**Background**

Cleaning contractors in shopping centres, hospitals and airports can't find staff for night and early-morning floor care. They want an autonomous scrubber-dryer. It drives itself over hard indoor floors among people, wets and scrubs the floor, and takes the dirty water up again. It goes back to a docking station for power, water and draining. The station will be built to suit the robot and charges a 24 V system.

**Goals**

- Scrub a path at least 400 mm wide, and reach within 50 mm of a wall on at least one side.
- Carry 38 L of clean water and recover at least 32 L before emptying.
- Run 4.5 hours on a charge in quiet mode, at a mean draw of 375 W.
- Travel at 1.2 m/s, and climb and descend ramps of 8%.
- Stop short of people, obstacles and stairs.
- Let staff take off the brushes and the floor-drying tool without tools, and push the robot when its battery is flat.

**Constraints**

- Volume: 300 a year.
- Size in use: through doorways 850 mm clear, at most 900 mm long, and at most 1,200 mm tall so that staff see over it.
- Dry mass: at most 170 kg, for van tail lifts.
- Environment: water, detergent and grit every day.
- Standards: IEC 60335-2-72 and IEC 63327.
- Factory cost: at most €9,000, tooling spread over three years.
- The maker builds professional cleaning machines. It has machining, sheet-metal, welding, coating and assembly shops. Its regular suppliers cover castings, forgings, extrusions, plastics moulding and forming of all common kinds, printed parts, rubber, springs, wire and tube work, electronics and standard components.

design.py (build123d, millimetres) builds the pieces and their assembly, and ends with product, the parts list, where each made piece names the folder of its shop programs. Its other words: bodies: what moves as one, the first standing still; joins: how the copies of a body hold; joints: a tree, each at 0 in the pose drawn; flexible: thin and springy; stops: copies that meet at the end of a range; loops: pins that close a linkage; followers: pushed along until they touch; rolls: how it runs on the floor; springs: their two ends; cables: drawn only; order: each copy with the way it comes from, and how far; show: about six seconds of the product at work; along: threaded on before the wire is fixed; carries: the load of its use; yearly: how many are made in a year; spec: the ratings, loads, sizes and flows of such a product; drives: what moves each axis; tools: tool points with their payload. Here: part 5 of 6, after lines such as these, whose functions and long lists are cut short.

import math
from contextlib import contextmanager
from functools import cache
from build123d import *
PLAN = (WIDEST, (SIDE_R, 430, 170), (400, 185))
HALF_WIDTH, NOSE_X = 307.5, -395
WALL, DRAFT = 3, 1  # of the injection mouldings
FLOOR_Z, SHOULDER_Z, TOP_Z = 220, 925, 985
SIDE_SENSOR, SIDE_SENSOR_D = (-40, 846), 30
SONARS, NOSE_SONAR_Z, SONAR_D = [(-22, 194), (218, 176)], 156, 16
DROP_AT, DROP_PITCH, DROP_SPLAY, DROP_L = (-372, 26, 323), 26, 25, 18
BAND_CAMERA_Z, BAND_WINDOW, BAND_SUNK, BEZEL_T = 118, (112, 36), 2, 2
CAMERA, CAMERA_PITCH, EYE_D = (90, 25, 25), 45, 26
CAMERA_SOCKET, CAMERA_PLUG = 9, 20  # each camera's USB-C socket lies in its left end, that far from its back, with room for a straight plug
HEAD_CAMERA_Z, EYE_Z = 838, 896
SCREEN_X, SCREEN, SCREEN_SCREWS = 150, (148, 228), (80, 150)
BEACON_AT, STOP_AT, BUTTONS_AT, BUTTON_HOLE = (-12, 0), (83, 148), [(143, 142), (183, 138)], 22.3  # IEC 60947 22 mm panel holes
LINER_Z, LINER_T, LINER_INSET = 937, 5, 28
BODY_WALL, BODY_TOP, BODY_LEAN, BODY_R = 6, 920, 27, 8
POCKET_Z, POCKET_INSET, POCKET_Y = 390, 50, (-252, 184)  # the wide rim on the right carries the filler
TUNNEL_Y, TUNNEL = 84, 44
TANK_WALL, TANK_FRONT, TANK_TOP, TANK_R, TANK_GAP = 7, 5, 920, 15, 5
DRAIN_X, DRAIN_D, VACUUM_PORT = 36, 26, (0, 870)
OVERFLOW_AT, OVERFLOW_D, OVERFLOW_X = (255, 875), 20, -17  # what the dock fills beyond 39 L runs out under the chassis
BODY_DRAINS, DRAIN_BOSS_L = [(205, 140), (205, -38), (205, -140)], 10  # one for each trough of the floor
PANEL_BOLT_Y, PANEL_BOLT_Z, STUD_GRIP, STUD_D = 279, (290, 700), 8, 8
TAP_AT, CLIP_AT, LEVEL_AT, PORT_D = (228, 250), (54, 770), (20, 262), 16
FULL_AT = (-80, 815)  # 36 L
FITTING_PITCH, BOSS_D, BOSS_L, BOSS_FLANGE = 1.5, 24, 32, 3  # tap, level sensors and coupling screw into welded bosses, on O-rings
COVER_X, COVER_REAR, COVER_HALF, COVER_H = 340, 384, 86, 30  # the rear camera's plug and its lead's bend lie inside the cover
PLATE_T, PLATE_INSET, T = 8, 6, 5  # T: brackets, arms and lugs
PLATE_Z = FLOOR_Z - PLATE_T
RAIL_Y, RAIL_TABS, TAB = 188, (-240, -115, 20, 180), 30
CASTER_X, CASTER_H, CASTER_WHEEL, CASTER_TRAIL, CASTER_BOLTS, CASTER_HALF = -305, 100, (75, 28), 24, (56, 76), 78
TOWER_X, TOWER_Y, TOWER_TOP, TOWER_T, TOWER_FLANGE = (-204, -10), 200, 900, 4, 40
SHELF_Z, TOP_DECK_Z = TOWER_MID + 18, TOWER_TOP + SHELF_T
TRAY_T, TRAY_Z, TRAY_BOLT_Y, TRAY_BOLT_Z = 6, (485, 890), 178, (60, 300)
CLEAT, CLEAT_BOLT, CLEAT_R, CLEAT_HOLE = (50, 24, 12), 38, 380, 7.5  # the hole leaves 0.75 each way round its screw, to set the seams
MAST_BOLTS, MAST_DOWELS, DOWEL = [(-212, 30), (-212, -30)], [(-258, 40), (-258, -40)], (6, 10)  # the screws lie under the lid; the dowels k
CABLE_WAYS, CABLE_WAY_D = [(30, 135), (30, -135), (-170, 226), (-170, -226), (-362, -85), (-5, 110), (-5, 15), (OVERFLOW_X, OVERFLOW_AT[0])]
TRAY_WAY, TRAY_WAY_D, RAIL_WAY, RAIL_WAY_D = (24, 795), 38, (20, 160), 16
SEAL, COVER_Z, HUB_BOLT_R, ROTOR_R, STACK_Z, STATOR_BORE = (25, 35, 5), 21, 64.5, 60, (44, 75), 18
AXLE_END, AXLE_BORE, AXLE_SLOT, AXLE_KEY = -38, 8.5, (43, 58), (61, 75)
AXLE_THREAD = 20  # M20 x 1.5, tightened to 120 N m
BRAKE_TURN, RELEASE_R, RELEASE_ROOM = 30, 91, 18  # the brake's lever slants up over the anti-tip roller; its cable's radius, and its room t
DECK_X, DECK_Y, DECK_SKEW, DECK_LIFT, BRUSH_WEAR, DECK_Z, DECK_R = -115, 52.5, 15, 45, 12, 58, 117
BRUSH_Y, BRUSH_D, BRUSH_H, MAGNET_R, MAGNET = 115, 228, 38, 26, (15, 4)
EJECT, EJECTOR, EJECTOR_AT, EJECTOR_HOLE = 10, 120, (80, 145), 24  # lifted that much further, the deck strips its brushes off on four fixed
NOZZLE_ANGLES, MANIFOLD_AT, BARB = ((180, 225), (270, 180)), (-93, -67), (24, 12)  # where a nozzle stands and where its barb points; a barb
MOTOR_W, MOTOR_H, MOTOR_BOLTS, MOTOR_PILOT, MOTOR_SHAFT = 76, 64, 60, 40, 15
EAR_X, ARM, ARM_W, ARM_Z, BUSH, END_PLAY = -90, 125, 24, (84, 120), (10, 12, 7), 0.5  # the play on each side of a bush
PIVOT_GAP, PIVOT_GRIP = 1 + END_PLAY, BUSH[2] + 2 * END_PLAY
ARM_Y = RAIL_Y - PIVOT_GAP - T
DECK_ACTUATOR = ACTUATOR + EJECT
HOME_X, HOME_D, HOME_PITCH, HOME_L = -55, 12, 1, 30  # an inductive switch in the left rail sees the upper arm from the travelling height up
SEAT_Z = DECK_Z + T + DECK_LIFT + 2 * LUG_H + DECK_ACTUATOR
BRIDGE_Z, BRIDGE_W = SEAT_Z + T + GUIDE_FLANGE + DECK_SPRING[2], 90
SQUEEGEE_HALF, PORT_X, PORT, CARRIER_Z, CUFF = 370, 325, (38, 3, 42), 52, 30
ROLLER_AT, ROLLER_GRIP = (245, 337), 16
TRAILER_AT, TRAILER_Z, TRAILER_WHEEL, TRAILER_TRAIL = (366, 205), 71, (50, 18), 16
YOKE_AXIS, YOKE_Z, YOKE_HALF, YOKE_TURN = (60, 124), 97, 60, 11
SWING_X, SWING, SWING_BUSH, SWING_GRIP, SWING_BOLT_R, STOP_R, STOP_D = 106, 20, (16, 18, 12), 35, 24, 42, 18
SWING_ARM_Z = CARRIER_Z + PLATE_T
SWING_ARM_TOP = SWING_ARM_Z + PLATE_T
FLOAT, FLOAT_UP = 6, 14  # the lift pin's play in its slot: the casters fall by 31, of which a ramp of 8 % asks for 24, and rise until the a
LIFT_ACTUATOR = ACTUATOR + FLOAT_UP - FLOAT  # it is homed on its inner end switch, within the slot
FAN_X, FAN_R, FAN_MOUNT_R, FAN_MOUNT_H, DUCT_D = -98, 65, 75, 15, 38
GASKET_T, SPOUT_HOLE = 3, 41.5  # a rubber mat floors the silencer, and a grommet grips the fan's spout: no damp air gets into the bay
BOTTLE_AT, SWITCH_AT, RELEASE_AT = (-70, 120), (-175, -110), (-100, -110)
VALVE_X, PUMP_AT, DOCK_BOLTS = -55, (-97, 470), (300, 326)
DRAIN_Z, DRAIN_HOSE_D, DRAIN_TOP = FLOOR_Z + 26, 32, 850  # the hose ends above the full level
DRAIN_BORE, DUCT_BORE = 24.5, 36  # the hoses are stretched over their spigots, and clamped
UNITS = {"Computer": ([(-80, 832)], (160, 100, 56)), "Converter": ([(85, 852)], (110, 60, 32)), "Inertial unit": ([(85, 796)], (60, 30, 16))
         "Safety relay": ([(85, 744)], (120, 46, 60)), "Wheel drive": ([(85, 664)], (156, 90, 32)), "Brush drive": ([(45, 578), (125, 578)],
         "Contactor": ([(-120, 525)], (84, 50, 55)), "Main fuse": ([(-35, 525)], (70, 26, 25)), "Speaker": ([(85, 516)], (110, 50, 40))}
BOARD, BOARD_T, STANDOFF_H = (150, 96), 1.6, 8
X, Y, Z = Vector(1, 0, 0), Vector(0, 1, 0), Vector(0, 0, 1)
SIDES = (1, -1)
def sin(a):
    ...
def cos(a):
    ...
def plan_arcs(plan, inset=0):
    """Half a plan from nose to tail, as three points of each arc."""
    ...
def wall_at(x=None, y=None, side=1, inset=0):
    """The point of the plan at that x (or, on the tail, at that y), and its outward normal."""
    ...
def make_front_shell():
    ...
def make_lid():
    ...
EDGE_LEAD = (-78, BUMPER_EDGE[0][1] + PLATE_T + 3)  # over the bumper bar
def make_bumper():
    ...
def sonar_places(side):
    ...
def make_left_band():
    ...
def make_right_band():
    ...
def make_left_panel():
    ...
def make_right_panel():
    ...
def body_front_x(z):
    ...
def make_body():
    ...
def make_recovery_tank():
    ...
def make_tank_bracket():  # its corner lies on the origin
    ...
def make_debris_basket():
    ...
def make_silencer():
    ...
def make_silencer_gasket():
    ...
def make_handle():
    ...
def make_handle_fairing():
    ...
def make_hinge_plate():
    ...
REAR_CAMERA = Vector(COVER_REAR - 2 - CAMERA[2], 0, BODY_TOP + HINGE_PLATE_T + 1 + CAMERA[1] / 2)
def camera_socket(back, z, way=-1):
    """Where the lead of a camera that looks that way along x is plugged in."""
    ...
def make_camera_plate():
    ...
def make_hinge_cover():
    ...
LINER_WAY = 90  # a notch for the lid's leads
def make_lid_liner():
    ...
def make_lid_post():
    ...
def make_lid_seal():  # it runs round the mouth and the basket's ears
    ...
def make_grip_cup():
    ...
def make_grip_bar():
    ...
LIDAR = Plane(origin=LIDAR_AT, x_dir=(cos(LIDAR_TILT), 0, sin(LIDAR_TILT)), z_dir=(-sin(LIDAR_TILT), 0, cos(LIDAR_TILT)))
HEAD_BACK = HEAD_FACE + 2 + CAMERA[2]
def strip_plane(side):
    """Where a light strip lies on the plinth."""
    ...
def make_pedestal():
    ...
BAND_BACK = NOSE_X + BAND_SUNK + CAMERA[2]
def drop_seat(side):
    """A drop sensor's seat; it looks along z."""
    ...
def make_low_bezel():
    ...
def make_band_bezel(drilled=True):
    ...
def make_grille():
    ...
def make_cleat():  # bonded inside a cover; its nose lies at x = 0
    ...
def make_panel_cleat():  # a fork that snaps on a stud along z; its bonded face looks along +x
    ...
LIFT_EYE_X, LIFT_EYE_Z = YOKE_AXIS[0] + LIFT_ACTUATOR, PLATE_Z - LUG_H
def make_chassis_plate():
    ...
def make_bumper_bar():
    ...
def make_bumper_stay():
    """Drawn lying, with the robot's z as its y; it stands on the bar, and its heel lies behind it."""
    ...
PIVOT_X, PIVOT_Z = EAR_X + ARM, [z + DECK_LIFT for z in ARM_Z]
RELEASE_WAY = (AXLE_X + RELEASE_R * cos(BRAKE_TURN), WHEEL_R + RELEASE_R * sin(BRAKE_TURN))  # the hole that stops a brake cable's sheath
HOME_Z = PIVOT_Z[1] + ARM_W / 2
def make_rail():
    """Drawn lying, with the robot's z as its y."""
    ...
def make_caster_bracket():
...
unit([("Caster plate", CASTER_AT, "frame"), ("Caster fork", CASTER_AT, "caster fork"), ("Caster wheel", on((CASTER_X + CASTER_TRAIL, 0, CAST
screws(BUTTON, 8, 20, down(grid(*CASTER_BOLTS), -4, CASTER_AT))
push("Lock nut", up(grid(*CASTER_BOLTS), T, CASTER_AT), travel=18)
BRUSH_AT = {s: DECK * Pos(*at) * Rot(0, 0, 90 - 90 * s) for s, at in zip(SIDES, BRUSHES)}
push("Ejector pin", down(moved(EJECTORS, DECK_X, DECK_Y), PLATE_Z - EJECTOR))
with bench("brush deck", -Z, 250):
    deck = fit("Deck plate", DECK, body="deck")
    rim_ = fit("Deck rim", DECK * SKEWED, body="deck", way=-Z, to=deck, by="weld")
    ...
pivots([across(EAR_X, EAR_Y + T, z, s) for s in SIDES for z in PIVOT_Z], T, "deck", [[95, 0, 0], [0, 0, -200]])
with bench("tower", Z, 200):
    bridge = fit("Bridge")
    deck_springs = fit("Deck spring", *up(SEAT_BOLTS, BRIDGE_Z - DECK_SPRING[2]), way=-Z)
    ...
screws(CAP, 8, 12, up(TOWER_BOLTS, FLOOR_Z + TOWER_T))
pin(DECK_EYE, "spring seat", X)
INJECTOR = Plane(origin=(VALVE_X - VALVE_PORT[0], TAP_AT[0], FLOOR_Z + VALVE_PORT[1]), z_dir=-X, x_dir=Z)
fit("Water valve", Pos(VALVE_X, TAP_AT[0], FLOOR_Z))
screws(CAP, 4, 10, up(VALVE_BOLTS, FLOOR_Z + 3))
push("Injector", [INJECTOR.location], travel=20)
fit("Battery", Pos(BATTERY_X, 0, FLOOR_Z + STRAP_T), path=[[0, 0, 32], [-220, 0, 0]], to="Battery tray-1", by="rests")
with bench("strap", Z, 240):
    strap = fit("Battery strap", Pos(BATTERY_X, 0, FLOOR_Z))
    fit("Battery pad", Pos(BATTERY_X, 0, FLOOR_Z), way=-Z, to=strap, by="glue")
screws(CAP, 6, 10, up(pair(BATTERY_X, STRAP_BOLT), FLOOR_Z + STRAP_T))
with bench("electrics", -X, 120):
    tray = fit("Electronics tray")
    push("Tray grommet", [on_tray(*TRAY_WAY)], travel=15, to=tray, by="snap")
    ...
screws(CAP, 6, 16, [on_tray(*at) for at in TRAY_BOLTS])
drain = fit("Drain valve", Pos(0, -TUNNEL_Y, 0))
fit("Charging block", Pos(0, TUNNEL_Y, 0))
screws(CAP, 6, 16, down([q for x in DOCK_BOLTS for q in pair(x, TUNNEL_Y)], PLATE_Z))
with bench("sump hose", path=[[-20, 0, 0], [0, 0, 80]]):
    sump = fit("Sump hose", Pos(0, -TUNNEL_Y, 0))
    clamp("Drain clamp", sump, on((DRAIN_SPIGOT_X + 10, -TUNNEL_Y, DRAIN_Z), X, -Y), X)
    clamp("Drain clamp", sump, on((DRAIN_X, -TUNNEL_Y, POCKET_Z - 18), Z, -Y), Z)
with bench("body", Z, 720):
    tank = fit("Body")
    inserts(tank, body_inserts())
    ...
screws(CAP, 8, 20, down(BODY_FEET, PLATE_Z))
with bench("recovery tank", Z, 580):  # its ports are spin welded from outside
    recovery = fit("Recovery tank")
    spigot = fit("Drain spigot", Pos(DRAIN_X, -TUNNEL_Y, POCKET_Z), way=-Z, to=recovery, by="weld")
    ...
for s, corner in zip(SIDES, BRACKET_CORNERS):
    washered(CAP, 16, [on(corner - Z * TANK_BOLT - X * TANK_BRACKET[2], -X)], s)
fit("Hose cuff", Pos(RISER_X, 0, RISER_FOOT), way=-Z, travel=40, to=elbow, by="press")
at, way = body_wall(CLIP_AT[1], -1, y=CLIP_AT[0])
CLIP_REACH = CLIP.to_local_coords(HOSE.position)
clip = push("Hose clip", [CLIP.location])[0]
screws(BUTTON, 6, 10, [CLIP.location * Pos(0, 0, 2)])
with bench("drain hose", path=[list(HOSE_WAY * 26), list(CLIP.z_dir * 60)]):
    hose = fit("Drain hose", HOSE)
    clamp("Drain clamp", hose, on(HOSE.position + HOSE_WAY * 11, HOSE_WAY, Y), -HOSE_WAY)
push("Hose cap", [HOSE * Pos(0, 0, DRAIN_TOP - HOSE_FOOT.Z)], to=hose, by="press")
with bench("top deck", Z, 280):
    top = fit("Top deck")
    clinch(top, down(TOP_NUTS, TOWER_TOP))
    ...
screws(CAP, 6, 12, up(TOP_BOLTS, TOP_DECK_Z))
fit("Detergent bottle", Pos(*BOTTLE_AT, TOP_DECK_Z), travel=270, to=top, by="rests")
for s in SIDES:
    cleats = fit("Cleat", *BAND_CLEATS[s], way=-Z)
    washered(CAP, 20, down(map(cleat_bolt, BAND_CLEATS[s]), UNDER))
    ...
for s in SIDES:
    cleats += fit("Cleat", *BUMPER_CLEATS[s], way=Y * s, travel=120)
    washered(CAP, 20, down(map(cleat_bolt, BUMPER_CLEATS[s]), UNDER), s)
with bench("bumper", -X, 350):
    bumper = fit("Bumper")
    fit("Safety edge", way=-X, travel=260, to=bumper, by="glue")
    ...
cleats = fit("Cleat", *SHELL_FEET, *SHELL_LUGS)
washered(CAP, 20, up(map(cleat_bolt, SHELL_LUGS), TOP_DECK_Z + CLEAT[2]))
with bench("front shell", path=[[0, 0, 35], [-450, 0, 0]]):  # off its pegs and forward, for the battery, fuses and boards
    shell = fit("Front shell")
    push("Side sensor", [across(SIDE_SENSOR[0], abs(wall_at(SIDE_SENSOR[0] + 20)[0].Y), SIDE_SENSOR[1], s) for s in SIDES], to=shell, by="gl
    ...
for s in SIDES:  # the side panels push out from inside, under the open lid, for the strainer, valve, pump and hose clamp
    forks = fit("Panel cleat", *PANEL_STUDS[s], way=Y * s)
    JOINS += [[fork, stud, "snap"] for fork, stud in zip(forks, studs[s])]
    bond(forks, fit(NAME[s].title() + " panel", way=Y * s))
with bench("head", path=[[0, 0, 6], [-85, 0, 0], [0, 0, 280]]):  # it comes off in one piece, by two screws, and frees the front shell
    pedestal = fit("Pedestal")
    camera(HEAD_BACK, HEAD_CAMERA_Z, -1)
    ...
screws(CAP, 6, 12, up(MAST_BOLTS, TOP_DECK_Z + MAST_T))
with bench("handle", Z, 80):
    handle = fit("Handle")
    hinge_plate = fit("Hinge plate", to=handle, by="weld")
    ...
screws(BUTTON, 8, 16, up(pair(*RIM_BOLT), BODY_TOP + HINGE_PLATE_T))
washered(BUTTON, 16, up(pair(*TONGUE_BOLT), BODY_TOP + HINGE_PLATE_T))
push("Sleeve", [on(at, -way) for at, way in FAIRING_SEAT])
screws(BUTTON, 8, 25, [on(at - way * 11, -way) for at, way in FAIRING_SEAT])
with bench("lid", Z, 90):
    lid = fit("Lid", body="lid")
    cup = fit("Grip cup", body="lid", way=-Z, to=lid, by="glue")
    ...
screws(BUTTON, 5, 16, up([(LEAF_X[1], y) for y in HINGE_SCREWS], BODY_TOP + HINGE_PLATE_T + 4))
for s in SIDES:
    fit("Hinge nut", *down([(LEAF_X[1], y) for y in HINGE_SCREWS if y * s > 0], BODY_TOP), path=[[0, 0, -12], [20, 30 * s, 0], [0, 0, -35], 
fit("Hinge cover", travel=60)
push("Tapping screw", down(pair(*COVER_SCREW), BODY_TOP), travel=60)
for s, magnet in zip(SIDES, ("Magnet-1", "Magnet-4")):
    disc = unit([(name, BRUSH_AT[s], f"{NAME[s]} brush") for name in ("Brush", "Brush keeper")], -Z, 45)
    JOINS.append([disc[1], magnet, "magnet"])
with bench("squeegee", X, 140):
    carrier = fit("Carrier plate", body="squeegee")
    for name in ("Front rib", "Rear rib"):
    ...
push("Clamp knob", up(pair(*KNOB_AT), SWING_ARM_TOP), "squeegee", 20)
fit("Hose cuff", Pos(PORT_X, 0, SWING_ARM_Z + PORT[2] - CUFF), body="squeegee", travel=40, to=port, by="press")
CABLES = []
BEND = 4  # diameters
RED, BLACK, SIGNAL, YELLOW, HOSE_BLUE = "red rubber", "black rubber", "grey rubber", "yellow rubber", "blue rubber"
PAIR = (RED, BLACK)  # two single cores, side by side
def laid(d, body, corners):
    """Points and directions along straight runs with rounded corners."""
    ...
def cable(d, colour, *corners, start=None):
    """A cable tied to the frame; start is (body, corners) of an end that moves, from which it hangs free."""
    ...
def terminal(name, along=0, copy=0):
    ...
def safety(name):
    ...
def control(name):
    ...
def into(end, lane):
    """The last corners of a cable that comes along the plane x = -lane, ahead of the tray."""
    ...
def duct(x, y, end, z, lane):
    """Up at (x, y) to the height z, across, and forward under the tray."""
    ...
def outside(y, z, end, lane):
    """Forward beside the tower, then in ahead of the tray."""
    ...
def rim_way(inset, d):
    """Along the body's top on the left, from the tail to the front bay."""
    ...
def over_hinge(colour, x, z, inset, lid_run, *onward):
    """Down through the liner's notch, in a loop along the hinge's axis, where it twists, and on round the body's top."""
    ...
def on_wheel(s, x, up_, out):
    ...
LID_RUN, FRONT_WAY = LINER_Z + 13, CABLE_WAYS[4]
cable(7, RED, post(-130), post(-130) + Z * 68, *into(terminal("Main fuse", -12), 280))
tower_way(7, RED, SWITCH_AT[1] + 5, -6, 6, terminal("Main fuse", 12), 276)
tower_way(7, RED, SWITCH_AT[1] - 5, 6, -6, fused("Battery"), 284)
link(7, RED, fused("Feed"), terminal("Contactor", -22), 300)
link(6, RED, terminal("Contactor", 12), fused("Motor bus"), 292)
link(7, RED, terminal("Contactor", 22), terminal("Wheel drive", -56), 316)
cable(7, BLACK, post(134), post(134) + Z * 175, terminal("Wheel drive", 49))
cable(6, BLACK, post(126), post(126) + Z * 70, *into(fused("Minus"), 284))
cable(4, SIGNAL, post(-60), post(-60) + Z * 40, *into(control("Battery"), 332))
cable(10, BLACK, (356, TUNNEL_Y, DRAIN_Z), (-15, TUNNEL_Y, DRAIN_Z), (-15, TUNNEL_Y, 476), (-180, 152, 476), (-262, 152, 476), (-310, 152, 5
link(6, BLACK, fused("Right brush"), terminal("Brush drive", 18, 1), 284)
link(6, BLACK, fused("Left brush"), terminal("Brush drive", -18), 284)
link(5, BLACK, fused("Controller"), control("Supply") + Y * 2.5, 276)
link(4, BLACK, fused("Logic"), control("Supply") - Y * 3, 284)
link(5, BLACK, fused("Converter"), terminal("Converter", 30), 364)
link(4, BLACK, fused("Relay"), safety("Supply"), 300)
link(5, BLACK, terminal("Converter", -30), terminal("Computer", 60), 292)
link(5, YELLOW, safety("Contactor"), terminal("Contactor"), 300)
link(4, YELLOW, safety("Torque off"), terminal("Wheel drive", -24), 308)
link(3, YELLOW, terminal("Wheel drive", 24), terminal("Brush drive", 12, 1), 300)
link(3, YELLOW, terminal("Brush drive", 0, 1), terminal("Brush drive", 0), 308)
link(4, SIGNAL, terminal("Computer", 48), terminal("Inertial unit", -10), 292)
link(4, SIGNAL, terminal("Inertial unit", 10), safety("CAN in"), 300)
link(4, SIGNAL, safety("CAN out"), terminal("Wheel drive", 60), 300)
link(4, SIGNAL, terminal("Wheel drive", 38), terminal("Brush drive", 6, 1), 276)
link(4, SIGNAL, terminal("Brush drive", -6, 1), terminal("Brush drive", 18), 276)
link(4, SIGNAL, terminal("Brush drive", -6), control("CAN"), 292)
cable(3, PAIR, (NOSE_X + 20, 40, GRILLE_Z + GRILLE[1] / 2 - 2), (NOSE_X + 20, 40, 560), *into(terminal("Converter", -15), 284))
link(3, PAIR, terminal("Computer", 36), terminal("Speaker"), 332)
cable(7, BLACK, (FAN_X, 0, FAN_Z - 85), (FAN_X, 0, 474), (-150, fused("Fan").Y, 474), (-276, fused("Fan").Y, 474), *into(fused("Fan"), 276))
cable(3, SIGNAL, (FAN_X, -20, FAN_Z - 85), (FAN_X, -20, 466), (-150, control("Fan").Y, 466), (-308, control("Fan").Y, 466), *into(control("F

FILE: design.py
# Wheels: motor and encoder leads leave by the hollow axle; then each brake's lead and its Bowden cable
for s, first in zip(SIDES, (4, -44)):
    x, y = CABLE_WAYS[0][0], s * CABLE_WAYS[0][1]
    cable(5.5, BLACK, on_wheel(s, 0, 14, AXLE_SLOT[1]), on_wheel(s, 0, -1.3, 49), on_wheel(s, 0, -1.3, -64), (x - 3, y - s * 3, 190), *duct(x - 3, y - s * 3, terminal("Wheel drive", first), 454, 292))
    cable(2.4, SIGNAL, on_wheel(s, 0, 20, 50), on_wheel(s, 0, 2.8, 50), on_wheel(s, 0, 2.8, -54), (x + 3, y + s * 4, 190), *duct(x + 3, y + s * 4, terminal("Wheel drive", first + 10), 462, 292))
    cable(3, PAIR, on_wheel(s, 20, 56.6, 13), on_wheel(s, 20, 80, 13), on_wheel(s, 20, 80, -45), (x + 6, y - s * 3, 195), *duct(x + 6, y - s * 3, safety(NAME[s].title() + " brake"), 470, 324))
    lever, foot, z = Vector(RELEASE_WAY[0], s * (RAIL_Y + PLATE_T + RELEASE_ROOM), RELEASE_WAY[1]), Vector(RELEASE_AT[0] + s * 4, RELEASE_AT[1], TOP_DECK_Z - 50), 760 - s * 8
    cable(5, BLACK, lever, lever - Y * s * (RELEASE_ROOM + 50), (x + 50, y - s * 14, 140), (x + 1, y - s * 8, 150), (x + 1, y - s * 8, POCKET_Z - 95), (-2, s * 95, POCKET_Z - 20), (-2, s * 95, z), (-2, -50, z + 20) if s > 0 else (-30, -100, z + 20), (foot.X, foot.Y, z + 30), foot)
x, y, z = RELEASE_AT[0], RELEASE_AT[1] + 7, TRAY_WAY[1] + 9
cable(4, YELLOW, (x, y, TOP_DECK_Z - 50), (x, y, z + 20), (-150, -60, z), (-160, TRAY_WAY[0] + 7, z), (-316, TRAY_WAY[0] + 7, z), *into(safety("Release"), 316))

# Deck and squeegee
for s, copy, along, (x, y) in zip(SIDES, (1, 0), (-18, 6), CABLE_WAYS[5:]):
    top = BRUSH_AT[s].position + Z * (DECK_Z + T + MOTOR_H + 3)
    onward = Vector(x - top.X, y - top.Y).normalized()
    cable(5, BLACK, (x, y, PLATE_Z - 2), *duct(x, y, terminal("Brush drive", along, copy), 478, 276), start=("deck", [top, top + Z * 21, top + onward * 22 + Z * 21]))
cable(4, BLACK, (-30, DECK_Y, 360), *duct(-30, DECK_Y, control("Deck lift"), 462, 292), start=("deck actuator case", [DECK_EYE + Vector(56, 0, -32), DECK_EYE + Vector(62, 0, -32)]))
x, y = CABLE_WAYS[3][0], CABLE_WAYS[3][1] - 5
cable(3, SIGNAL, (HOME_X, -RAIL_Y - HOME_L, HOME_Z), (HOME_X, y, HOME_Z), (x, y, HOME_Z), (x, y, 770), *outside(y, 770, control("Deck home"), 292))
cable(4, BLACK, (170, -105, 175), (60, -128, 175), (26, -141, 195), *duct(26, -141, control("Squeegee lift"), 454, 292), start=("squeegee actuator case", [LIFT_EYE + Vector(-32, -20, -20), LIFT_EYE + Vector(-32, -30, -20)]))

# Tanks
cable(3, PAIR, (body_front_x(0) - BOSS_FLANGE - 12, *LEVEL_AT), (22, *LEVEL_AT), *duct(22, LEVEL_AT[0], control("Clean level"), 470, 276))
cable(3, PAIR, (TANK_FRONT - BOSS_FLANGE - 12, *FULL_AT), (-25, *FULL_AT), (-60, FULL_AT[0] + 12, FULL_AT[1]), (-193, control("Full level").Y, 760), (-193, control("Full level").Y, 478), (-276, control("Full level").Y, 478), *into(control("Full level"), 276))
cable(4, BLACK, (353, 16 - TUNNEL_Y, FLOOR_Z + 8), (315, 18 - TUNNEL_Y, FLOOR_Z + 5), (70, 18 - TUNNEL_Y, FLOOR_Z + 5), (0, -50, FLOOR_Z + 5), *duct(0, -50, control("Drain valve"), 462, 316))
cable(3, PAIR, (VALVE_X, TAP_AT[0], FLOOR_Z + 64), (VALVE_X, TAP_AT[0], 385), *outside(TAP_AT[0], 516, control("Water valve"), 340))
cable(3, PAIR, (PUMP_AT[0], TOWER_Y + 50, PUMP_AT[1] + 20), (PUMP_AT[0], TOWER_Y + 50, 560), *outside(TOWER_Y + 20, 560, control("Pump"), 308))

# Sensors
for s in SIDES:
    side, way = NAME[s].title(), Vector(CABLE_WAYS[2][0], s * CABLE_WAYS[2][1])
    at = Vector(SIDE_SENSOR[0], s * (abs(wall_at(SIDE_SENSOR[0] + 20)[0].Y) - 22), SIDE_SENSOR[1])
    cable(3, SIGNAL, at, (at.X, s * 222, at.Z), *outside(s * 222, at.Z, control(side + " sensor"), 284))
    (at, n), (rear, rear_n) = sonar_places(s)
    cable(3, SIGNAL, at - n * 16, (at.X, s * 216, at.Z), (way.X + 4, s * 219, at.Z), (way.X + 4, s * 219, 640), *outside(s * 219, 640, control(side + " front sonar"), 308))
    cable(3, SIGNAL, rear - rear_n * 16, rear - rear_n * 42, (120, s * 212, 186), (way.X - 3, s * 218.5, 186), (way.X - 3, s * 218.5, 698), *outside(s * 218.5, 698, control(side + " rear sonar"), 300))
    at, bend = (drop_seat(s).from_local_coords((0, 0, -DROP_L - run)) for run in (0, 10))
    cable(4, YELLOW, at, bend, (bend.X, bend.Y, 680), *into(safety(side + " drop"), -bend.X))
    strip = strip_plane(s)
    cable(2.4, PAIR, strip.origin, strip.origin - Y * s * 34 + Z * 2, (-300, s * 38, 900), *into(control(side + " strip"), 300))
cable(6, SIGNAL, LIDAR.origin, LIDAR.origin - LIDAR.z_dir * 60, *into(terminal("Computer", 24), 284))
cable(3.5, BLACK, (HEAD_BACK, 0, EYE_Z), (-284, 0, EYE_Z), *into(terminal("Computer", 12), 284))
PAST_PLUG = -Y * (CAMERA_PLUG + BEND * 3.5)
at = camera_socket(HEAD_BACK, HEAD_CAMERA_Z)
cable(3.5, BLACK, at, at + PAST_PLUG, at + PAST_PLUG + X * 66, *into(terminal("Computer"), -at.X - 66))
cable(3, SIGNAL, (NOSE_X + 16, 0, NOSE_SONAR_Z), (FRONT_WAY[0] - 2, 0, NOSE_SONAR_Z), (FRONT_WAY[0] - 2, FRONT_WAY[1] + 5, NOSE_SONAR_Z), (FRONT_WAY[0] - 2, FRONT_WAY[1] + 5, 600), (-380, FRONT_WAY[1], 680), *into(control("Nose sonar"), 380))
at = camera_socket(BAND_BACK, BAND_CAMERA_Z)
cable(3.5, BLACK, at, (at.X, FRONT_WAY[1] - 4, BAND_CAMERA_Z), (FRONT_WAY[0], FRONT_WAY[1] - 4, 200), (FRONT_WAY[0], FRONT_WAY[1] - 4, 580), *into(terminal("Computer", -24), 276))
nose = Edge.make_three_point_arc(*plan_arcs(PLAN)[0])
edge = Vector(nose.arc_center.X - math.sqrt(nose.radius**2 - EDGE_LEAD[0] ** 2), *EDGE_LEAD)
cable(3, YELLOW, edge, (FRONT_WAY[0] + 5, edge.Y, edge.Z), (FRONT_WAY[0] + 5, edge.Y, 520), *into(safety("Edge"), 284))
at = camera_socket(REAR_CAMERA.X, REAR_CAMERA.Z, 1)
cable(3.5, BLACK, at, at + PAST_PLUG, (COVER_X - 2, at.Y + PAST_PLUG.Y, BODY_TOP + 10), (305, -96, BODY_TOP + 3), *rim_way(23, 3.5), *outside(-250, TOWER_TOP - 25, terminal("Computer", -48), 356))

# Lid: the push buttons' leads join the stop button's cable at its terminals; three cables cross the hinge
for (x, y), lane in zip(BUTTONS_AT, (5, -2)):
    for s, core in zip(SIDES, PAIR):
        CABLES.append({"d": 1.5, "finish": core, "through": laid(1.5, "lid", [(x, y + s, TOP_Z - 28), (x, y + s, LID_RUN - 4), (STOP_AT[0] + 28, STOP_AT[1] + lane + s, LID_RUN - 4), (STOP_AT[0] + 10.5, STOP_AT[1] + lane + s, LID_RUN + 4)])})
over_hinge(BLACK, 17, 6.3, 29, [(SCREEN_X + SCREEN[0] / 2, LINER_WAY - 6, LINER_Z + 27)], *outside(-244, TOWER_TOP - 25, terminal("Computer", -36), 284))
over_hinge(BLACK, 15.5, 10.2, 35, [(BEACON_AT[0] + 11, 0, LINER_Z + 26), (30, 0, LINER_Z + 26), (66, 18, LID_RUN + 5), (205, 18, LID_RUN + 5), (212, LINER_WAY, LID_RUN + 6)], *outside(-237, TOWER_TOP - 25, safety("Beacon"), 348))
over_hinge(YELLOW, 13.3, 6.3, 40, [(STOP_AT[0] + 8, STOP_AT[1] - 8, LID_RUN + 4), (120, LINER_WAY + 12, LID_RUN + 4), (205, LINER_WAY + 6, LID_RUN + 5)], *outside(-230, TOWER_TOP - 25, safety("Lid"), 340))

# Water, detergent, and the corrugated stretch hose from the squeegee
y, z = TAP_AT
cable(10, HOSE_BLUE, (body_front_x(0) - BOSS_FLANGE - 68, y, z), (VALVE_X + VALVE_PORT[0], y, z))
outlet, dosing, inlet, x = INJECTOR.from_local_coords((0, 0, 28)), INJECTOR.from_local_coords((20, 0, 8)), MANIFOLD.position + Z * sum(BARB), CABLE_WAYS[2][0]
cable(10, HOSE_BLUE, (x - 82, y - 45, 160), (x - 82, y - 1, 160), (x, y - 1, 160), (x, y - 1, outlet.Z), outlet, start=("deck", [inlet, inlet + Z * 5]))
for s, nozzle, lead in zip(SIDES, NOZZLE_AT, (45, 74)):
    barb = lambda place, reach: (place * Pos(reach, 0, BARB[1])).position
    CABLES.append({"d": 10, "finish": HOSE_BLUE, "through": laid(10, "deck", [barb(MANIFOLD, s * BARB[0]), barb(nozzle, BARB[0] + lead), barb(nozzle, BARB[0])])})
cable(4, HOSE_BLUE, (BOTTLE_AT[0], BOTTLE_AT[1] + 22, TOP_DECK_Z + 16), (BOTTLE_AT[0] + 10, TOWER_Y + 26, TOP_DECK_Z + 16), (BOTTLE_AT[0] + 10, TOWER_Y + 26, 600), (PUMP_AT[0] + 10, TOWER_Y + 20, 540), (PUMP_AT[0] + 10, TOWER_Y + 20, PUMP_AT[1] + 22))
cable(4, HOSE_BLUE, (PUMP_AT[0], TOWER_Y + 20, PUMP_AT[1] - 22), (PUMP_AT[0], TOWER_Y + 20, 350), dosing + Z * 45, dosing)
cable(OVERFLOW_D, HOSE_BLUE, (*CABLE_WAYS[7], OVERFLOW_AT[1] - 40), (*CABLE_WAYS[7], PLATE_Z - 15))
cable(PORT[0] + 4, BLACK, (349, 0, 460), (364, 0, 610), (RISER_X, 0, 720), (RISER_X, 0, RISER_FOOT), start=("squeegee", [(PORT_X, 0, SWING_ARM_Z + PORT[2]), (PORT_X, 0, SWING_ARM_Z + PORT[2] + 15)]))


def copies(name, piece):
    return [place * piece for place in PLACES[name]]


if __name__ == "__main__":
    assembly = Compound(children=[
        *copies("Chassis plate", make_chassis_plate()),  # Chassis plate
        *copies("Rail", make_rail()),  # Rail
        *copies("Caster bracket", make_caster_bracket()),  # Caster bracket
        *copies("Lug", make_lug()),  # Lug
        *copies("Hanger", make_hanger()),  # Hanger
        *copies("Bumper stay", make_bumper_stay()),  # Bumper stay
        *copies("Bumper bar", make_bumper_bar()),  # Bumper bar
        *copies("Battery tray", make_battery_tray()),  # Battery tray
        *copies("Bush", make_bush(*BUSH)),  # Bush
        *copies("Shell peg", make_stud(5, 7, CLEAT_HOLE - 0.5, CLEAT[2])),  # Shell peg
        *copies("Plate grommet", make_grommet(CABLE_WAY_D, PLATE_T)),  # Plate grommet
        *copies("Rail grommet", make_grommet(RAIL_WAY_D, PLATE_T)),  # Rail grommet
        *copies("Actuator case", make_actuator_case()),  # Actuator case
        *copies("Actuator rod", make_actuator_rod()),  # Actuator rod
        *copies("Clevis pin", make_clevis_pin()),  # Clevis pin
        *copies("Pin clip", make_clip(6, 12, 0.7)),  # Pin clip
        *copies("Yoke", make_yoke()),  # Yoke
        *copies("Lift lever", make_lift_lever()),  # Lift lever
        *copies("Spring post", make_spring_post()),  # Spring post
        *copies("Swing hub", make_swing_hub()),  # Swing hub
        *copies("Swing bush", make_bush(*SWING_BUSH)),  # Swing bush
        *copies("Swing arm", make_swing_arm()),  # Swing arm
        *copies("Roll bracket", make_roll_bracket()),  # Roll bracket
        *copies("Tool holder", make_tool_holder()),  # Tool holder
        *copies("Cap screw M5x16", make_screw(*SCREWS["Cap screw M5x16"])),  # Cap screw M5x16
        *copies("Swing buffer", make_stud(12, 24, STOP_D, YOKE_Z + T - SWING_ARM_TOP)),  # Swing buffer
        *copies("Swing nut", make_lock_nut(12, 18, 10.8, 14.4)),  # Swing nut
        *copies("Swing bolt", make_shoulder_screw(SWING_BUSH[0], SWING_GRIP, 12, 20, 24, 10)),  # Swing bolt
        *copies("Centring spring", make_centring_spring()),  # Centring spring
        *copies("Pivot screw", make_shoulder_screw(BUSH[0], PIVOT_GRIP, 8, 18, 16, 6)),  # Pivot screw
        *copies("Lock nut", make_lock_nut(8, 13, 6.8, 9.2)),  # Lock nut
        *copies("Deck arm", make_deck_arm()),  # Deck arm
        *copies("Home switch", make_ring(0, HOME_D, 0, HOME_L)),  # Home switch
        *copies("Switch nut", make_nut(HOME_D, 18, 6)),  # Switch nut
        *copies("Brake body", make_brake_body()),  # Brake body
        *copies("Cap screw M6x16", make_screw(*SCREWS["Cap screw M6x16"])),  # Cap screw M6x16
        *copies("Axle", make_axle()),  # Axle
        *copies("Hub cover", make_hub_cover()),  # Hub cover
        *copies("Shaft seal", make_ring(SEAL[0], SEAL[1], 0, SEAL[2])),  # Shaft seal
        *copies("Inboard bearing outer", make_ring(27.1, 42, 0, 12)),  # Inboard bearing outer
        *copies("Inboard bearing inner", make_ring(20, 27, 0, 12)),  # Inboard bearing inner
        *copies("Encoder ring", make_ring(45, 58, COVER_TOP, COVER_TOP + 2)),  # Encoder ring
        *copies("Brake disc", make_brake_disc()),  # Brake disc
        *copies("Flat screw", make_flat_screw()),  # Flat screw
        *copies("Circlip", make_clip(CLIP_GROOVE[0], 26, 1.2)),  # Circlip
        *copies("Stator key", make_key(KEY_W, AXLE_KEY[1] - AXLE_KEY[0])),  # Stator key
        *copies("Stator", make_stator()),  # Stator
        *copies("Encoder head", make_encoder_head()),  # Encoder head
        *copies("Hub shell", make_hub_shell()),  # Hub shell
        *copies("Outboard bearing outer", make_ring(20.5, 32, 0, 9)),  # Outboard bearing outer
        *copies("Outboard bearing inner", make_ring(15, 20.4, 0, 9)),  # Outboard bearing inner
        *copies("Rotor", make_ring(2 * ROTOR_R - 12, 2 * ROTOR_R - 0.06, *STACK_Z)),  # Rotor
        *copies("Tyre", make_tyre()),  # Tyre
        *copies("Cap screw M4x12", make_screw(*SCREWS["Cap screw M4x12"])),  # Cap screw M4x12
        *copies("Axle washer", make_ring(21, 37, 0, 3)),  # Axle washer
        *copies("Axle nut", make_lock_nut(AXLE_THREAD, 30, 18, 24)),  # Axle nut
        *copies("Caster plate", make_caster_plate()),  # Caster plate
        *copies("Caster fork", make_caster_fork()),  # Caster fork
        *copies("Caster wheel", make_caster_wheel(*CASTER_WHEEL)),  # Caster wheel
        *copies("Button screw M8x20", make_screw(*SCREWS["Button screw M8x20"])),  # Button screw M8x20
        *copies("Deck plate", make_deck_plate()),  # Deck plate
        *copies("Deck rim", make_deck_rim()),  # Deck rim
        *copies("Deck ear", make_deck_ear()),  # Deck ear
        *copies("Nozzle", make_nozzle()),  # Nozzle
        *copies("Manifold", make_manifold()),  # Manifold
        *copies("Ejector pin", make_shoulder_screw(BUSH[0], EJECTOR, 8, PLATE_T, 16, 6)),  # Ejector pin
        *copies("Brush motor", make_brush_motor()),  # Brush motor
        *copies("Brush shaft", make_brush_shaft()),  # Brush shaft
        *copies("Brush hub", make_brush_hub()),  # Brush hub
        *copies("Magnet", make_ring(0, MAGNET[0], 0, MAGNET[1])),  # Magnet
        *copies("Drive pin", make_drive_pin()),  # Drive pin
        *copies("Hub washer", make_ring(6.4, 22, 0, 4)),  # Hub washer
        *copies("Button screw M6x16", make_screw(*SCREWS["Button screw M6x16"])),  # Button screw M6x16
        *copies("Skirt", make_skirt()),  # Skirt
        *copies("Skirt band", make_skirt_band()),  # Skirt band
        *copies("Bridge", make_bridge()),  # Bridge
        *copies("Deck spring", make_deck_spring()),  # Deck spring
        *copies("Spring seat", make_spring_seat()),  # Spring seat
        *copies("Spring guide", make_spring_guide()),  # Spring guide
        *copies("Seat bolt", make_shoulder_screw(BUSH[0], BRIDGE_Z - SEAT_Z, 8, 16, 16, 6)),  # Seat bolt
        *copies("Tower side", make_tower_side()),  # Tower side
        *copies("Clinch nut", make_clinch_nut()),  # Clinch nut
        *copies("Cap screw M5x10", make_screw(*SCREWS["Cap screw M5x10"])),  # Cap screw M5x10
        *copies("Fan shelf", make_fan_shelf()),  # Fan shelf
        *copies("Exhaust pipe", make_exhaust_pipe()),  # Exhaust pipe
        *copies("Fan mount", make_stud(6, 8, 18, FAN_MOUNT_H, 8)),  # Fan mount
        *copies("Vacuum fan", make_vacuum_fan()),  # Vacuum fan
        *copies("Button screw M6x10", make_screw(*SCREWS["Button screw M6x10"])),  # Button screw M6x10
        *copies("Silencer", make_silencer()),  # Silencer
        *copies("Silencer gasket", make_silencer_gasket()),  # Silencer gasket
        *copies("Spout grommet", make_grommet(SPOUT_HOLE, WALL)),  # Spout grommet
        *copies("Tapping screw", make_tapping_screw()),  # Tapping screw
        *copies("Cap screw M6x12", make_screw(*SCREWS["Cap screw M6x12"])),  # Cap screw M6x12
        *copies("Detergent pump", make_water_unit(80, 44, 62)),  # Detergent pump
        *copies("Cap screw M4x8", make_screw(*SCREWS["Cap screw M4x8"])),  # Cap screw M4x8
        *copies("Panel stop", make_panel_stop()),  # Panel stop
        *copies("Cap screw M8x12", make_screw(*SCREWS["Cap screw M8x12"])),  # Cap screw M8x12
        *copies("Water valve", make_water_valve()),  # Water valve

        *copies("Injector", make_injector()),  # Injector
        *copies("Cap screw M4x10", make_screw(*SCREWS["Cap screw M4x10"])),  # Cap screw M4x10
        *copies("Battery", make_battery()),  # Battery
        *copies("Battery strap", make_battery_strap()),  # Battery strap
        *copies("Battery pad", make_battery_pad()),  # Battery pad
        *copies("Cap screw M6x10", make_screw(*SCREWS["Cap screw M6x10"])),  # Cap screw M6x10
        *copies("Electronics tray", make_electronics_tray()),  # Electronics tray
        *copies("Tray grommet", make_grommet(TRAY_WAY_D, TRAY_T)),  # Tray grommet
        *copies("Computer", make_unit(*UNITS["Computer"][1])),  # Computer
        *copies("Converter", make_unit(*UNITS["Converter"][1])),  # Converter
        *copies("Inertial unit", make_unit(*UNITS["Inertial unit"][1])),  # Inertial unit
        *copies("Safety relay", make_unit(*UNITS["Safety relay"][1])),  # Safety relay
        *copies("Wheel drive", make_unit(*UNITS["Wheel drive"][1])),  # Wheel drive
        *copies("Brush drive", make_unit(*UNITS["Brush drive"][1])),  # Brush drive
        *copies("Contactor", make_unit(*UNITS["Contactor"][1])),  # Contactor
        *copies("Main fuse", make_unit(*UNITS["Main fuse"][1])),  # Main fuse
        *copies("Speaker", make_unit(*UNITS["Speaker"][1])),  # Speaker
        *copies("Standoff", make_stud(3, 5, 5.5, STANDOFF_H, 6)),  # Standoff
        *copies("Controller board", make_controller_board()),  # Controller board
        *copies("Fuse board", make_fuse_board()),  # Fuse board
        *copies("Cap screw M3x6", make_screw(*SCREWS["Cap screw M3x6"])),  # Cap screw M3x6
        *copies("Drain valve", make_drain_valve()),  # Drain valve
        *copies("Charging block", make_charging_block()),  # Charging block
        *copies("Sump hose", make_sump_hose()),  # Sump hose
        *copies("Drain clamp", make_hose_clamp(DRAIN_HOSE_D)),  # Drain clamp
        *copies("Body", make_body()),  # Body
        *copies("Insert M6", make_insert(6)),  # Insert M6
        *copies("Insert boss M6", make_insert_boss(6)),  # Insert boss M6
        *copies("Insert M8", make_insert(8)),  # Insert M8
        *copies("Insert boss M8", make_insert_boss(8)),  # Insert boss M8
        *copies("Tank boss", make_tank_boss()),  # Tank boss
        *copies("Drain boss", make_tank_boss(DRAIN_BOSS_L)),  # Drain boss
        *copies("Port seal", make_o_ring(PORT_D, 2)),  # Port seal
        *copies("Tap", make_tap()),  # Tap
        *copies("Level sender", make_level_sensor(2)),  # Level sender
        *copies("Fill coupling", make_panel_part(PORT_D, BOSS_L, 32, 21)),  # Fill coupling
        *copies("Drain plug", make_drain_plug()),  # Drain plug
        *copies("Overflow elbow", make_overflow_elbow()),  # Overflow elbow
        *copies("Filler neck", make_filler_neck()),  # Filler neck
        *copies("Filler strainer", make_filler_strainer()),  # Filler strainer
        *copies("Filler bung", make_filler_bung()),  # Filler bung
        *copies("Panel stud", make_shoulder_screw(STUD_D, STUD_GRIP, 6, 11, 13, 5.5)),  # Panel stud
        *copies("Cap screw M8x20", make_screw(*SCREWS["Cap screw M8x20"])),  # Cap screw M8x20
        *copies("Recovery tank", make_recovery_tank()),  # Recovery tank
        *copies("Drain spigot", make_spigot()),  # Drain spigot
        *copies("Vacuum port", make_vacuum_port()),  # Vacuum port
        *copies("Float cage", make_float_cage()),  # Float cage
        *copies("Inlet elbow", make_inlet_elbow()),  # Inlet elbow
        *copies("Level switch", make_level_sensor(35)),  # Level switch
        *copies("Tank bracket", make_tank_bracket()),  # Tank bracket
        *copies("Vacuum hose", make_vacuum_hose()),  # Vacuum hose
        *copies("Duct clamp", make_hose_clamp(DUCT_D + 7)),  # Duct clamp
        *copies("Debris basket", make_debris_basket()),  # Debris basket
        *copies("Hose cuff", make_ring(DUCT_BORE, PORT[0] + 6, 0, CUFF)),  # Hose cuff
        *copies("Hose clip", make_hose_clip((CLIP_REACH.X, CLIP_REACH.Z))),  # Hose clip
        *copies("Drain hose", make_ring(DRAIN_BORE, DRAIN_HOSE_D, 0, DRAIN_TOP - HOSE_FOOT.Z)),  # Drain hose
        *copies("Hose cap", make_panel_part(DRAIN_D, 18, 37, 14, 4)),  # Hose cap
        *copies("Top deck", make_top_deck()),  # Top deck
        *copies("Lid buffer", make_lid_buffer()),  # Lid buffer
        *copies("Main switch", make_panel_part(22, 50, 48, 26, 3, 26)),  # Main switch
        *copies("Brake release", make_brake_release()),  # Brake release
        *copies("Release lever", make_release_lever()),  # Release lever
        *copies("Panel nut", make_nut(22, 27, 5)),  # Panel nut
        *copies("Lidar mast", make_lidar_mast()),  # Lidar mast
        *copies("Dowel", make_dowel(*DOWEL)),  # Dowel
        *copies("Detergent bottle", make_bottle()),  # Detergent bottle
        *copies("Right band", make_right_band()),  # Right band
        *copies("Sonar", make_panel_part(SONAR_D - 0.4, 16, 21, 2, 1)),  # Sonar
        *copies("Drop sensor", make_panel_part(22, DROP_L, 26, 8)),  # Drop sensor
        *copies("Cleat", make_cleat()),  # Cleat
        *copies("Wide washer", make_ring(6.4, 18, 0, 1.6)),  # Wide washer
        *copies("Cap screw M6x20", make_screw(*SCREWS["Cap screw M6x20"])),  # Cap screw M6x20
        *copies("Left band", make_left_band()),  # Left band
        *copies("Bumper", make_bumper()),  # Bumper
        *copies("Safety edge", make_safety_edge()),  # Safety edge
        *copies("Band bezel", make_band_bezel()),  # Band bezel
        *copies("Depth camera", make_depth_camera()),  # Depth camera
        *copies("Cap screw M3x8", make_screw(*SCREWS["Cap screw M3x8"])),  # Cap screw M3x8
        *copies("Front shell", make_front_shell()),  # Front shell
        *copies("Side sensor", make_side_sensor()),  # Side sensor
        *copies("Grille", make_grille()),  # Grille
        *copies("Cooling fan", make_cooling_fan()),  # Cooling fan
        *copies("Low bezel", make_low_bezel()),  # Low bezel
        *copies("Right panel", make_right_panel()),  # Right panel
        *copies("Panel cleat", make_panel_cleat()),  # Panel cleat
        *copies("Left panel", make_left_panel()),  # Left panel
        *copies("Pedestal", make_pedestal()),  # Pedestal
        *copies("Colour camera", make_round([(0, 0), (EYE_D / 2, 0), (EYE_D / 2, 28), (9, 28), (8, 26), (0, 26)])),  # Colour camera
        *copies("Light strip", make_light_strip()),  # Light strip
        *copies("Lidar base", make_lidar()),  # Lidar base
        *copies("Lidar window", make_lidar_window()),  # Lidar window
        *copies("Lidar cap", make_lidar_cap()),  # Lidar cap
        *copies("Handle", make_handle()),  # Handle
        *copies("Hinge plate", make_hinge_plate()),  # Hinge plate
        *copies("Camera plate", make_camera_plate()),  # Camera plate
        *copies("Handle fairing", make_handle_fairing()),  # Handle fairing
        *copies("Button screw M8x16", make_screw(*SCREWS["Button screw M8x16"])),  # Button screw M8x16
        *copies("Sleeve", make_limiter()),  # Sleeve
        *copies("Button screw M8x25", make_screw(*SCREWS["Button screw M8x25"])),  # Button screw M8x25
        *copies("Lid", make_lid()),  # Lid
        *copies("Lid post", make_lid_post()),  # Lid post
        *copies("Grip cup", make_grip_cup()),  # Grip cup
        *copies("Grip bar", make_grip_bar()),  # Grip bar
        *copies("Clinch stud", make_round([(0, 0), (1.5, 0), (1.5, 11.6), (1.15, 12), (0, 12)])),  # Clinch stud
        *copies("Grip nut", make_lock_nut(3, 5.5, 2.4, 4)),  # Grip nut
        *copies("Screen", make_screen()),  # Screen
        *copies("Beacon", make_panel_part(22, 26, 54, 58, 8)),  # Beacon
        *copies("Stop button", make_panel_part(22, 36, 38, 24, 6, 34)),  # Stop button
        *copies("Push button", make_panel_part(22, 28, 28, 8)),  # Push button
        *copies("Lid liner", make_lid_liner()),  # Lid liner
        *copies("Lid seal", make_lid_seal()),  # Lid seal
        *copies("Hinge foot", make_hinge_foot()),  # Hinge foot
        *copies("Hinge leaf", make_hinge_leaf()),  # Hinge leaf
        *copies("Button screw M5x16", make_screw(*SCREWS["Button screw M5x16"])),  # Button screw M5x16
        *copies("Hinge nut", make_lock_nut(5, 8, 4.7, 6.2)),  # Hinge nut
        *copies("Sealing washer", make_ring(4.1, 9, 0, 1)),  # Sealing washer
        *copies("Button screw M4x12", make_screw(*SCREWS["Button screw M4x12"])),  # Button screw M4x12
        *copies("Hinge cover", make_hinge_cover()),  # Hinge cover
        *copies("Brush", make_brush()),  # Brush
        *copies("Brush keeper", make_brush_keeper()),  # Brush keeper
        *copies("Carrier plate", make_carrier_plate()),  # Carrier plate
        *copies("Front rib", make_front_rib()),  # Front rib
        *copies("Rear rib", make_rear_rib()),  # Rear rib
        *copies("Suction port", make_suction_port()),  # Suction port
        *copies("Trailer arm", make_trailer_arm()),  # Trailer arm
        *copies("Front blade", make_front_blade()),  # Front blade
        *copies("Front strap", make_front_strap()),  # Front strap
        *copies("Button screw M5x10", make_screw(*SCREWS["Button screw M5x10"])),  # Button screw M5x10
        *copies("Rear blade", make_rear_blade()),  # Rear blade
        *copies("Rear strap", make_rear_strap()),  # Rear strap
        *copies("Thumb screw", make_knob(18, 8, 5, 12)),  # Thumb screw
        *copies("Trailer stem", make_trailer_stem()),  # Trailer stem
        *copies("Trailer fork", make_trailer_fork()),  # Trailer fork
        *copies("Trailer wheel", make_caster_wheel(*TRAILER_WHEEL)),  # Trailer wheel
        *copies("Height nut", make_nut(8, 13, 4)),  # Height nut
        *copies("Trailer knob", make_knob(28, 19, 8)),  # Trailer knob
        *copies("Wall roller", make_wall_roller()),  # Wall roller
        *copies("Anti-tip roller", make_wall_roller()),  # Anti-tip roller
        *copies("Roller screw", make_shoulder_screw(BUSH[0], ROLLER_GRIP, 8, PLATE_T, 16, 6)),  # Roller screw
        *copies("Clamp knob", make_knob(40, 30, 8, 16)),  # Clamp knob
    ])


def male(d, z0, z1, pitch=None):
    return {"male": True, "d": d, "pitch": pitch or PITCH[d], "from": [0, 0, z0], "to": [0, 0, z1]}


def female(d, x, y, z0, z1, pitch=None):
    return {"male": False, "d": d, "pitch": pitch or PITCH[d], "from": [x, y, z0], "to": [x, y, z1]}


def joint(name, on_, moves, at, axis, kind="hinge", **more):
    return {"name": name, "type": kind, "on": on_, "moves": moves, "at": list(at), "axis": list(axis), **more}


GREY, DARK, POWDER = "#4b5459 plastic", "#262a2d plastic", "#25282b paint"
ARM_RANGE = [round(math.degrees(math.asin(drop / ARM)), 1) for drop in (-EJECT, DECK_LIFT + BRUSH_WEAR)]
TO_FLOOR, DECK_STROKE = (math.hypot(DECK_ACTUATOR + drop, ARM - math.sqrt(ARM**2 - drop**2)) - DECK_ACTUATOR for drop in (DECK_LIFT, DECK_LIFT + BRUSH_WEAR))
LEVER = LIFT_EYE_Z - YOKE_AXIS[1]
LIFT_STROKE = math.hypot(LIFT_ACTUATOR + LEVER * sin(YOKE_TURN), LEVER * (1 - cos(YOKE_TURN))) - LIFT_ACTUATOR
YOKE_DROP = math.degrees(math.atan(FLOAT / LEVER))
ARMS = [(f"{NAME[s]} {level} arm", s * (ARM_Y + T / 2), z) for s in SIDES for level, z in zip(("lower", "upper"), PIVOT_Z)]

product = {
    "name": "Autonomous scrubber-dryer",
    "yearly": 300,
    "pieces": {
        "Front shell": {"folder": "front_shell", "material": "ABS", "finish": GREY},
        "Lid": {"folder": "lid", "material": "ABS", "finish": GREY},
        "Bumper": {"folder": "bumper", "material": "ABS", "finish": GREY},
        "Left band": {"folder": "left_band", "material": "ABS", "finish": GREY},
        "Right band": {"folder": "right_band", "material": "ABS", "finish": GREY},
        "Left panel": {"folder": "left_panel", "material": "ABS", "finish": GREY},
        "Right panel": {"folder": "right_panel", "material": "ABS", "finish": GREY},
        "Body": {"folder": "body", "material": "HDPE", "finish": GREY},
        "Recovery tank": {"folder": "recovery_tank", "material": "HDPE", "finish": "#8f979b plastic"},
        "Pedestal": {"folder": "pedestal", "material": "ABS", "finish": GREY},
        "Handle fairing": {"folder": "handle_fairing", "material": "ABS", "finish": GREY},
        "Hinge cover": {"folder": "hinge_cover", "material": "ABS", "finish": GREY},
        "Band bezel": {"folder": "band_bezel", "material": "ABS", "finish": GREY},
        "Cleat": {"folder": "cleat", "material": "ABS", "finish": DARK},
        "Panel cleat": {"folder": "panel_cleat", "material": "ABS", "finish": DARK},
        "Low bezel": {"folder": "low_bezel", "material": "ABS", "finish": DARK},
        "Grip cup": {"folder": "grip_cup", "material": "ABS", "finish": DARK},
        "Silencer": {"folder": "silencer", "material": "ABS", "finish": DARK},
        "Silencer gasket": {"folder": "silencer_gasket", "material": "rubber EPDM", "finish": "black rubber"},
        "Debris basket": {"folder": "debris_basket", "material": "ABS", "finish": DARK},
        "Handle": {"folder": "handle", "material": "mild steel S235", "finish": "#4b5459 paint"},
        "Hinge plate": {"folder": "hinge_plate", "material": "mild steel S235", "finish": "#4b5459 paint"},
        "Camera plate": {"folder": "camera_plate", "material": "mild steel S235", "finish": "#4b5459 paint"},
        "Chassis plate": {"folder": "chassis_plate", "material": "mild steel S235", "finish": POWDER},
        "Rail": {"folder": "rail", "material": "mild steel S235", "finish": POWDER},
        "Caster bracket": {"folder": "caster_bracket", "material": "mild steel S235", "finish": POWDER},
        "Lug": {"folder": "lug", "material": "mild steel S235", "finish": POWDER},
        "Hanger": {"folder": "hanger", "material": "mild steel S235", "finish": POWDER},
        "Bumper stay": {"folder": "bumper_stay", "material": "mild steel S235", "finish": POWDER},
        "Bumper bar": {"folder": "bumper_bar", "material": "mild steel S235", "finish": POWDER},
        "Tank bracket": {"folder": "tank_bracket", "material": "mild steel S235", "finish": POWDER},
        "Battery tray": {"folder": "battery_tray", "material": "mild steel S235", "finish": POWDER},
        "Tower side": {"folder": "tower_side", "material": "mild steel S235", "finish": POWDER},
        "Bridge": {"folder": "bridge", "material": "mild steel S235", "finish": POWDER},
        "Fan shelf": {"folder": "fan_shelf", "material": "mild steel S235", "finish": POWDER},
        "Exhaust pipe": {"folder": "exhaust_pipe", "material": "stainless steel 304", "finish": POWDER},
        "Top deck": {"folder": "top_deck", "material": "mild steel S235", "finish": POWDER},
        "Battery strap": {"folder": "battery_strap", "material": "mild steel S235", "finish": POWDER},
        "Lidar mast": {"folder": "lidar_mast", "material": "mild steel S235", "finish": POWDER},
        "Deck plate": {"folder": "deck_plate", "material": "mild steel S235", "finish": POWDER},
        "Deck rim": {"folder": "deck_rim", "material": "mild steel S235", "finish": POWDER},
        "Deck ear": {"folder": "deck_ear", "material": "mild steel S235", "finish": POWDER},
        "Deck arm": {"folder": "deck_arm", "material": "mild steel S235", "finish": POWDER},
        "Spring seat": {"folder": "spring_seat", "material": "mild steel S235", "finish": POWDER},
        "Lift lever": {"folder": "lift_lever", "material": "mild steel S235", "finish": POWDER},
        "Swing arm": {"folder": "swing_arm", "material": "mild steel S235", "finish": POWDER},
        "Roll bracket": {"folder": "roll_bracket", "material": "mild steel S235", "finish": POWDER},
        "Tool holder": {"folder": "tool_holder", "material": "mild steel S235", "finish": POWDER},
        "Yoke": {"folder": "yoke", "material": "structural steel S355", "finish": POWDER},
        "Electronics tray": {"folder": "electronics_tray", "material": "aluminium 5052-H32", "finish": "aluminium"},
        "Lid liner": {"folder": "lid_liner", "material": "aluminium 5052-H32", "finish": "aluminium"},
        "Grip bar": {"folder": "grip_bar", "material": "aluminium 5052-H32", "finish": "aluminium"},
        "Hub shell": {"folder": "hub_shell", "material": "aluminium 6061-T6", "finish": "aluminium"},
        "Hub cover": {"folder": "hub_cover", "material": "aluminium 6061-T6", "finish": "aluminium"},
        "Brush hub": {"folder": "brush_hub", "material": "aluminium 6061-T6", "finish": "aluminium"},
        "Swing hub": {"folder": "swing_hub", "material": "aluminium 6061-T6", "finish": "aluminium"},
        "Axle": {"folder": "axle", "material": "alloy steel 42CrMo4", "finish": "nickel"},
        "Clevis pin": {"folder": "clevis_pin", "material": "stainless steel 303", "finish": "stainless steel"},
        "Deck spring": {"folder": "deck_spring", "material": "stainless steel 304", "finish": "stainless steel"},
        "Centring spring": {"folder": "centring_spring", "material": "stainless steel 304", "finish": "stainless steel"},
        "Carrier plate": {"folder": "carrier_plate", "material": "stainless steel 304", "finish": "stainless steel"},
        "Front rib": {"folder": "front_rib", "material": "stainless steel 304", "finish": "stainless steel"},
        "Rear rib": {"folder": "rear_rib", "material": "stainless steel 304", "finish": "stainless steel"},
        "Front strap": {"folder": "front_strap", "material": "stainless steel 304", "finish": "stainless steel"},
        "Rear strap": {"folder": "rear_strap", "material": "stainless steel 304", "finish": "stainless steel"},
        "Suction port": {"folder": "suction_port", "material": "stainless steel 304", "finish": "stainless steel"},
        "Trailer arm": {"folder": "trailer_arm", "material": "stainless steel 304", "finish": "stainless steel"},
        "Grille": {"folder": "grille", "material": "stainless steel 304", "finish": "stainless steel"},
        "Front blade": {"folder": "front_blade", "material": "rubber NR", "finish": "#c23a3c rubber"},
        "Rear blade": {"folder": "rear_blade", "material": "rubber NR", "finish": "#c23a3c rubber"},
        "Skirt": {"folder": "skirt", "material": "rubber EPDM", "finish": "black rubber"},
        "Lid seal": {"folder": "lid_seal", "material": "foam", "finish": "black foam"},
        "Lid post": {"folder": "lid_post", "material": "ABS", "finish": DARK},
        "Wall roller": {"folder": "wall_roller", "material": "acetal (POM)", "finish": "white plastic"},
        "Anti-tip roller": {"folder": "wall_roller", "material": "acetal (POM)", "finish": "black plastic"},
        "Spring guide": {"folder": "spring_guide", "material": "acetal (POM)", "finish": "white plastic"},
        "Controller board": {"folder": "controller_board", "material": "FR4", "finish": "green"},
        "Fuse board": {"folder": "fuse_board", "material": "FR4", "finish": "green"},
        "Flat screw": {"bought": "ISO10642 M4x10"},
        "Tapping screw": {"bought": "TAPPING 4.2x16", "finish": "stainless steel"},
        "Axle washer": {"bought": "ISO7089 M20"},
        "Axle nut": {"bought": "ISO10511 M20x1.5"},
        "Lock nut": {"bought": "ISO7040 M8", "finish": "stainless steel"},
        "Height nut": {"bought": "ISO4035 M8", "finish": "stainless steel"},
        "Switch nut": {"bought": "ISO4035 M12x1", "finish": "stainless steel"},
        "Clinch nut": {"bought": "CLINCH M6"},
        "Clinch stud": {"bought": "STUD M3x12", "finish": "stainless steel"},
        "Grip nut": {"bought": "ISO10511 M3", "finish": "stainless steel"},
        "Panel stop": {"bought": "adjustable spacer buffer 30 mm, 80 to 100 long, M4, with locking patch", "finish": "black plastic", "grams": 24, "threads": [male(4, 0, -TOWER_T)]},
        "Swing nut": {"bought": "ISO7040 M12"},
        "Hinge nut": {"bought": "ISO7040 M5"},
        "Wide washer": {"bought": "large washer ISO 7093 M6", "finish": "stainless steel", "material": "stainless steel 304", "grams": 3},
        "Hub washer": {"bought": "shaft end washer 6.4 x 22 x 4", "finish": "stainless steel", "material": "stainless steel 304", "grams": 11},
        "Sleeve": {"bought": "flanged compression limiter M8 x 12", "finish": "stainless steel", "material": "stainless steel 304", "grams": 5},
        "Sealing washer": {"bought": "bonded sealing washer M4", "finish": "stainless steel", "material": "stainless steel 304", "grams": 0.4},
        "Pin clip": {"bought": "DIN6799 6"},
        "Dowel": {"bought": "ISO2338 6x10"},
        "Circlip": {"bought": "circlip DIN 471 20 x 1.2", "finish": "blackened steel", "material": "spring steel", "grams": 2},
        "Shell peg": {"bought": "locating pin 7 x 12, M5", "finish": "stainless steel", "material": "stainless steel 304", "grams": 4.5, "threads": [male(5, 0, -7)]},
        "Drive pin": {"bought": "cone-ended locating pin 8 x 7, M6", "finish": "stainless steel", "material": "stainless steel 304", "grams": 4, "threads": [male(6, 0, -9)]},
        "Magnet": {"bought": "MAGNET 15x4"},
        "Stator key": {"bought": "parallel key DIN 6885 A 6 x 6 x 14", "finish": "steel", "material": "steel C45", "grams": 4},
        "Bush": {"bought": "flanged polymer bush 10 x 12 x 7", "finish": "#d9d2a8 plastic", "material": "acetal (POM)", "grams": 1},
        "Swing bush": {"bought": "flanged polymer bush 16 x 18 x 12", "finish": "#d9d2a8 plastic", "material": "acetal (POM)", "grams": 2},
        "Pivot screw": {"bought": "shoulder screw 10 x 8, M8 x 18", "finish": "stainless steel", "material": "stainless steel 304", "grams": 20, "threads": [male(8, -PIVOT_GRIP, -PIVOT_GRIP - 18)]},
        "Panel stud": {"bought": "shoulder screw 8 x 8, M6", "finish": "stainless steel", "material": "stainless steel 304", "grams": 11, "threads": [male(6, -STUD_GRIP, -STUD_GRIP - 11)]},
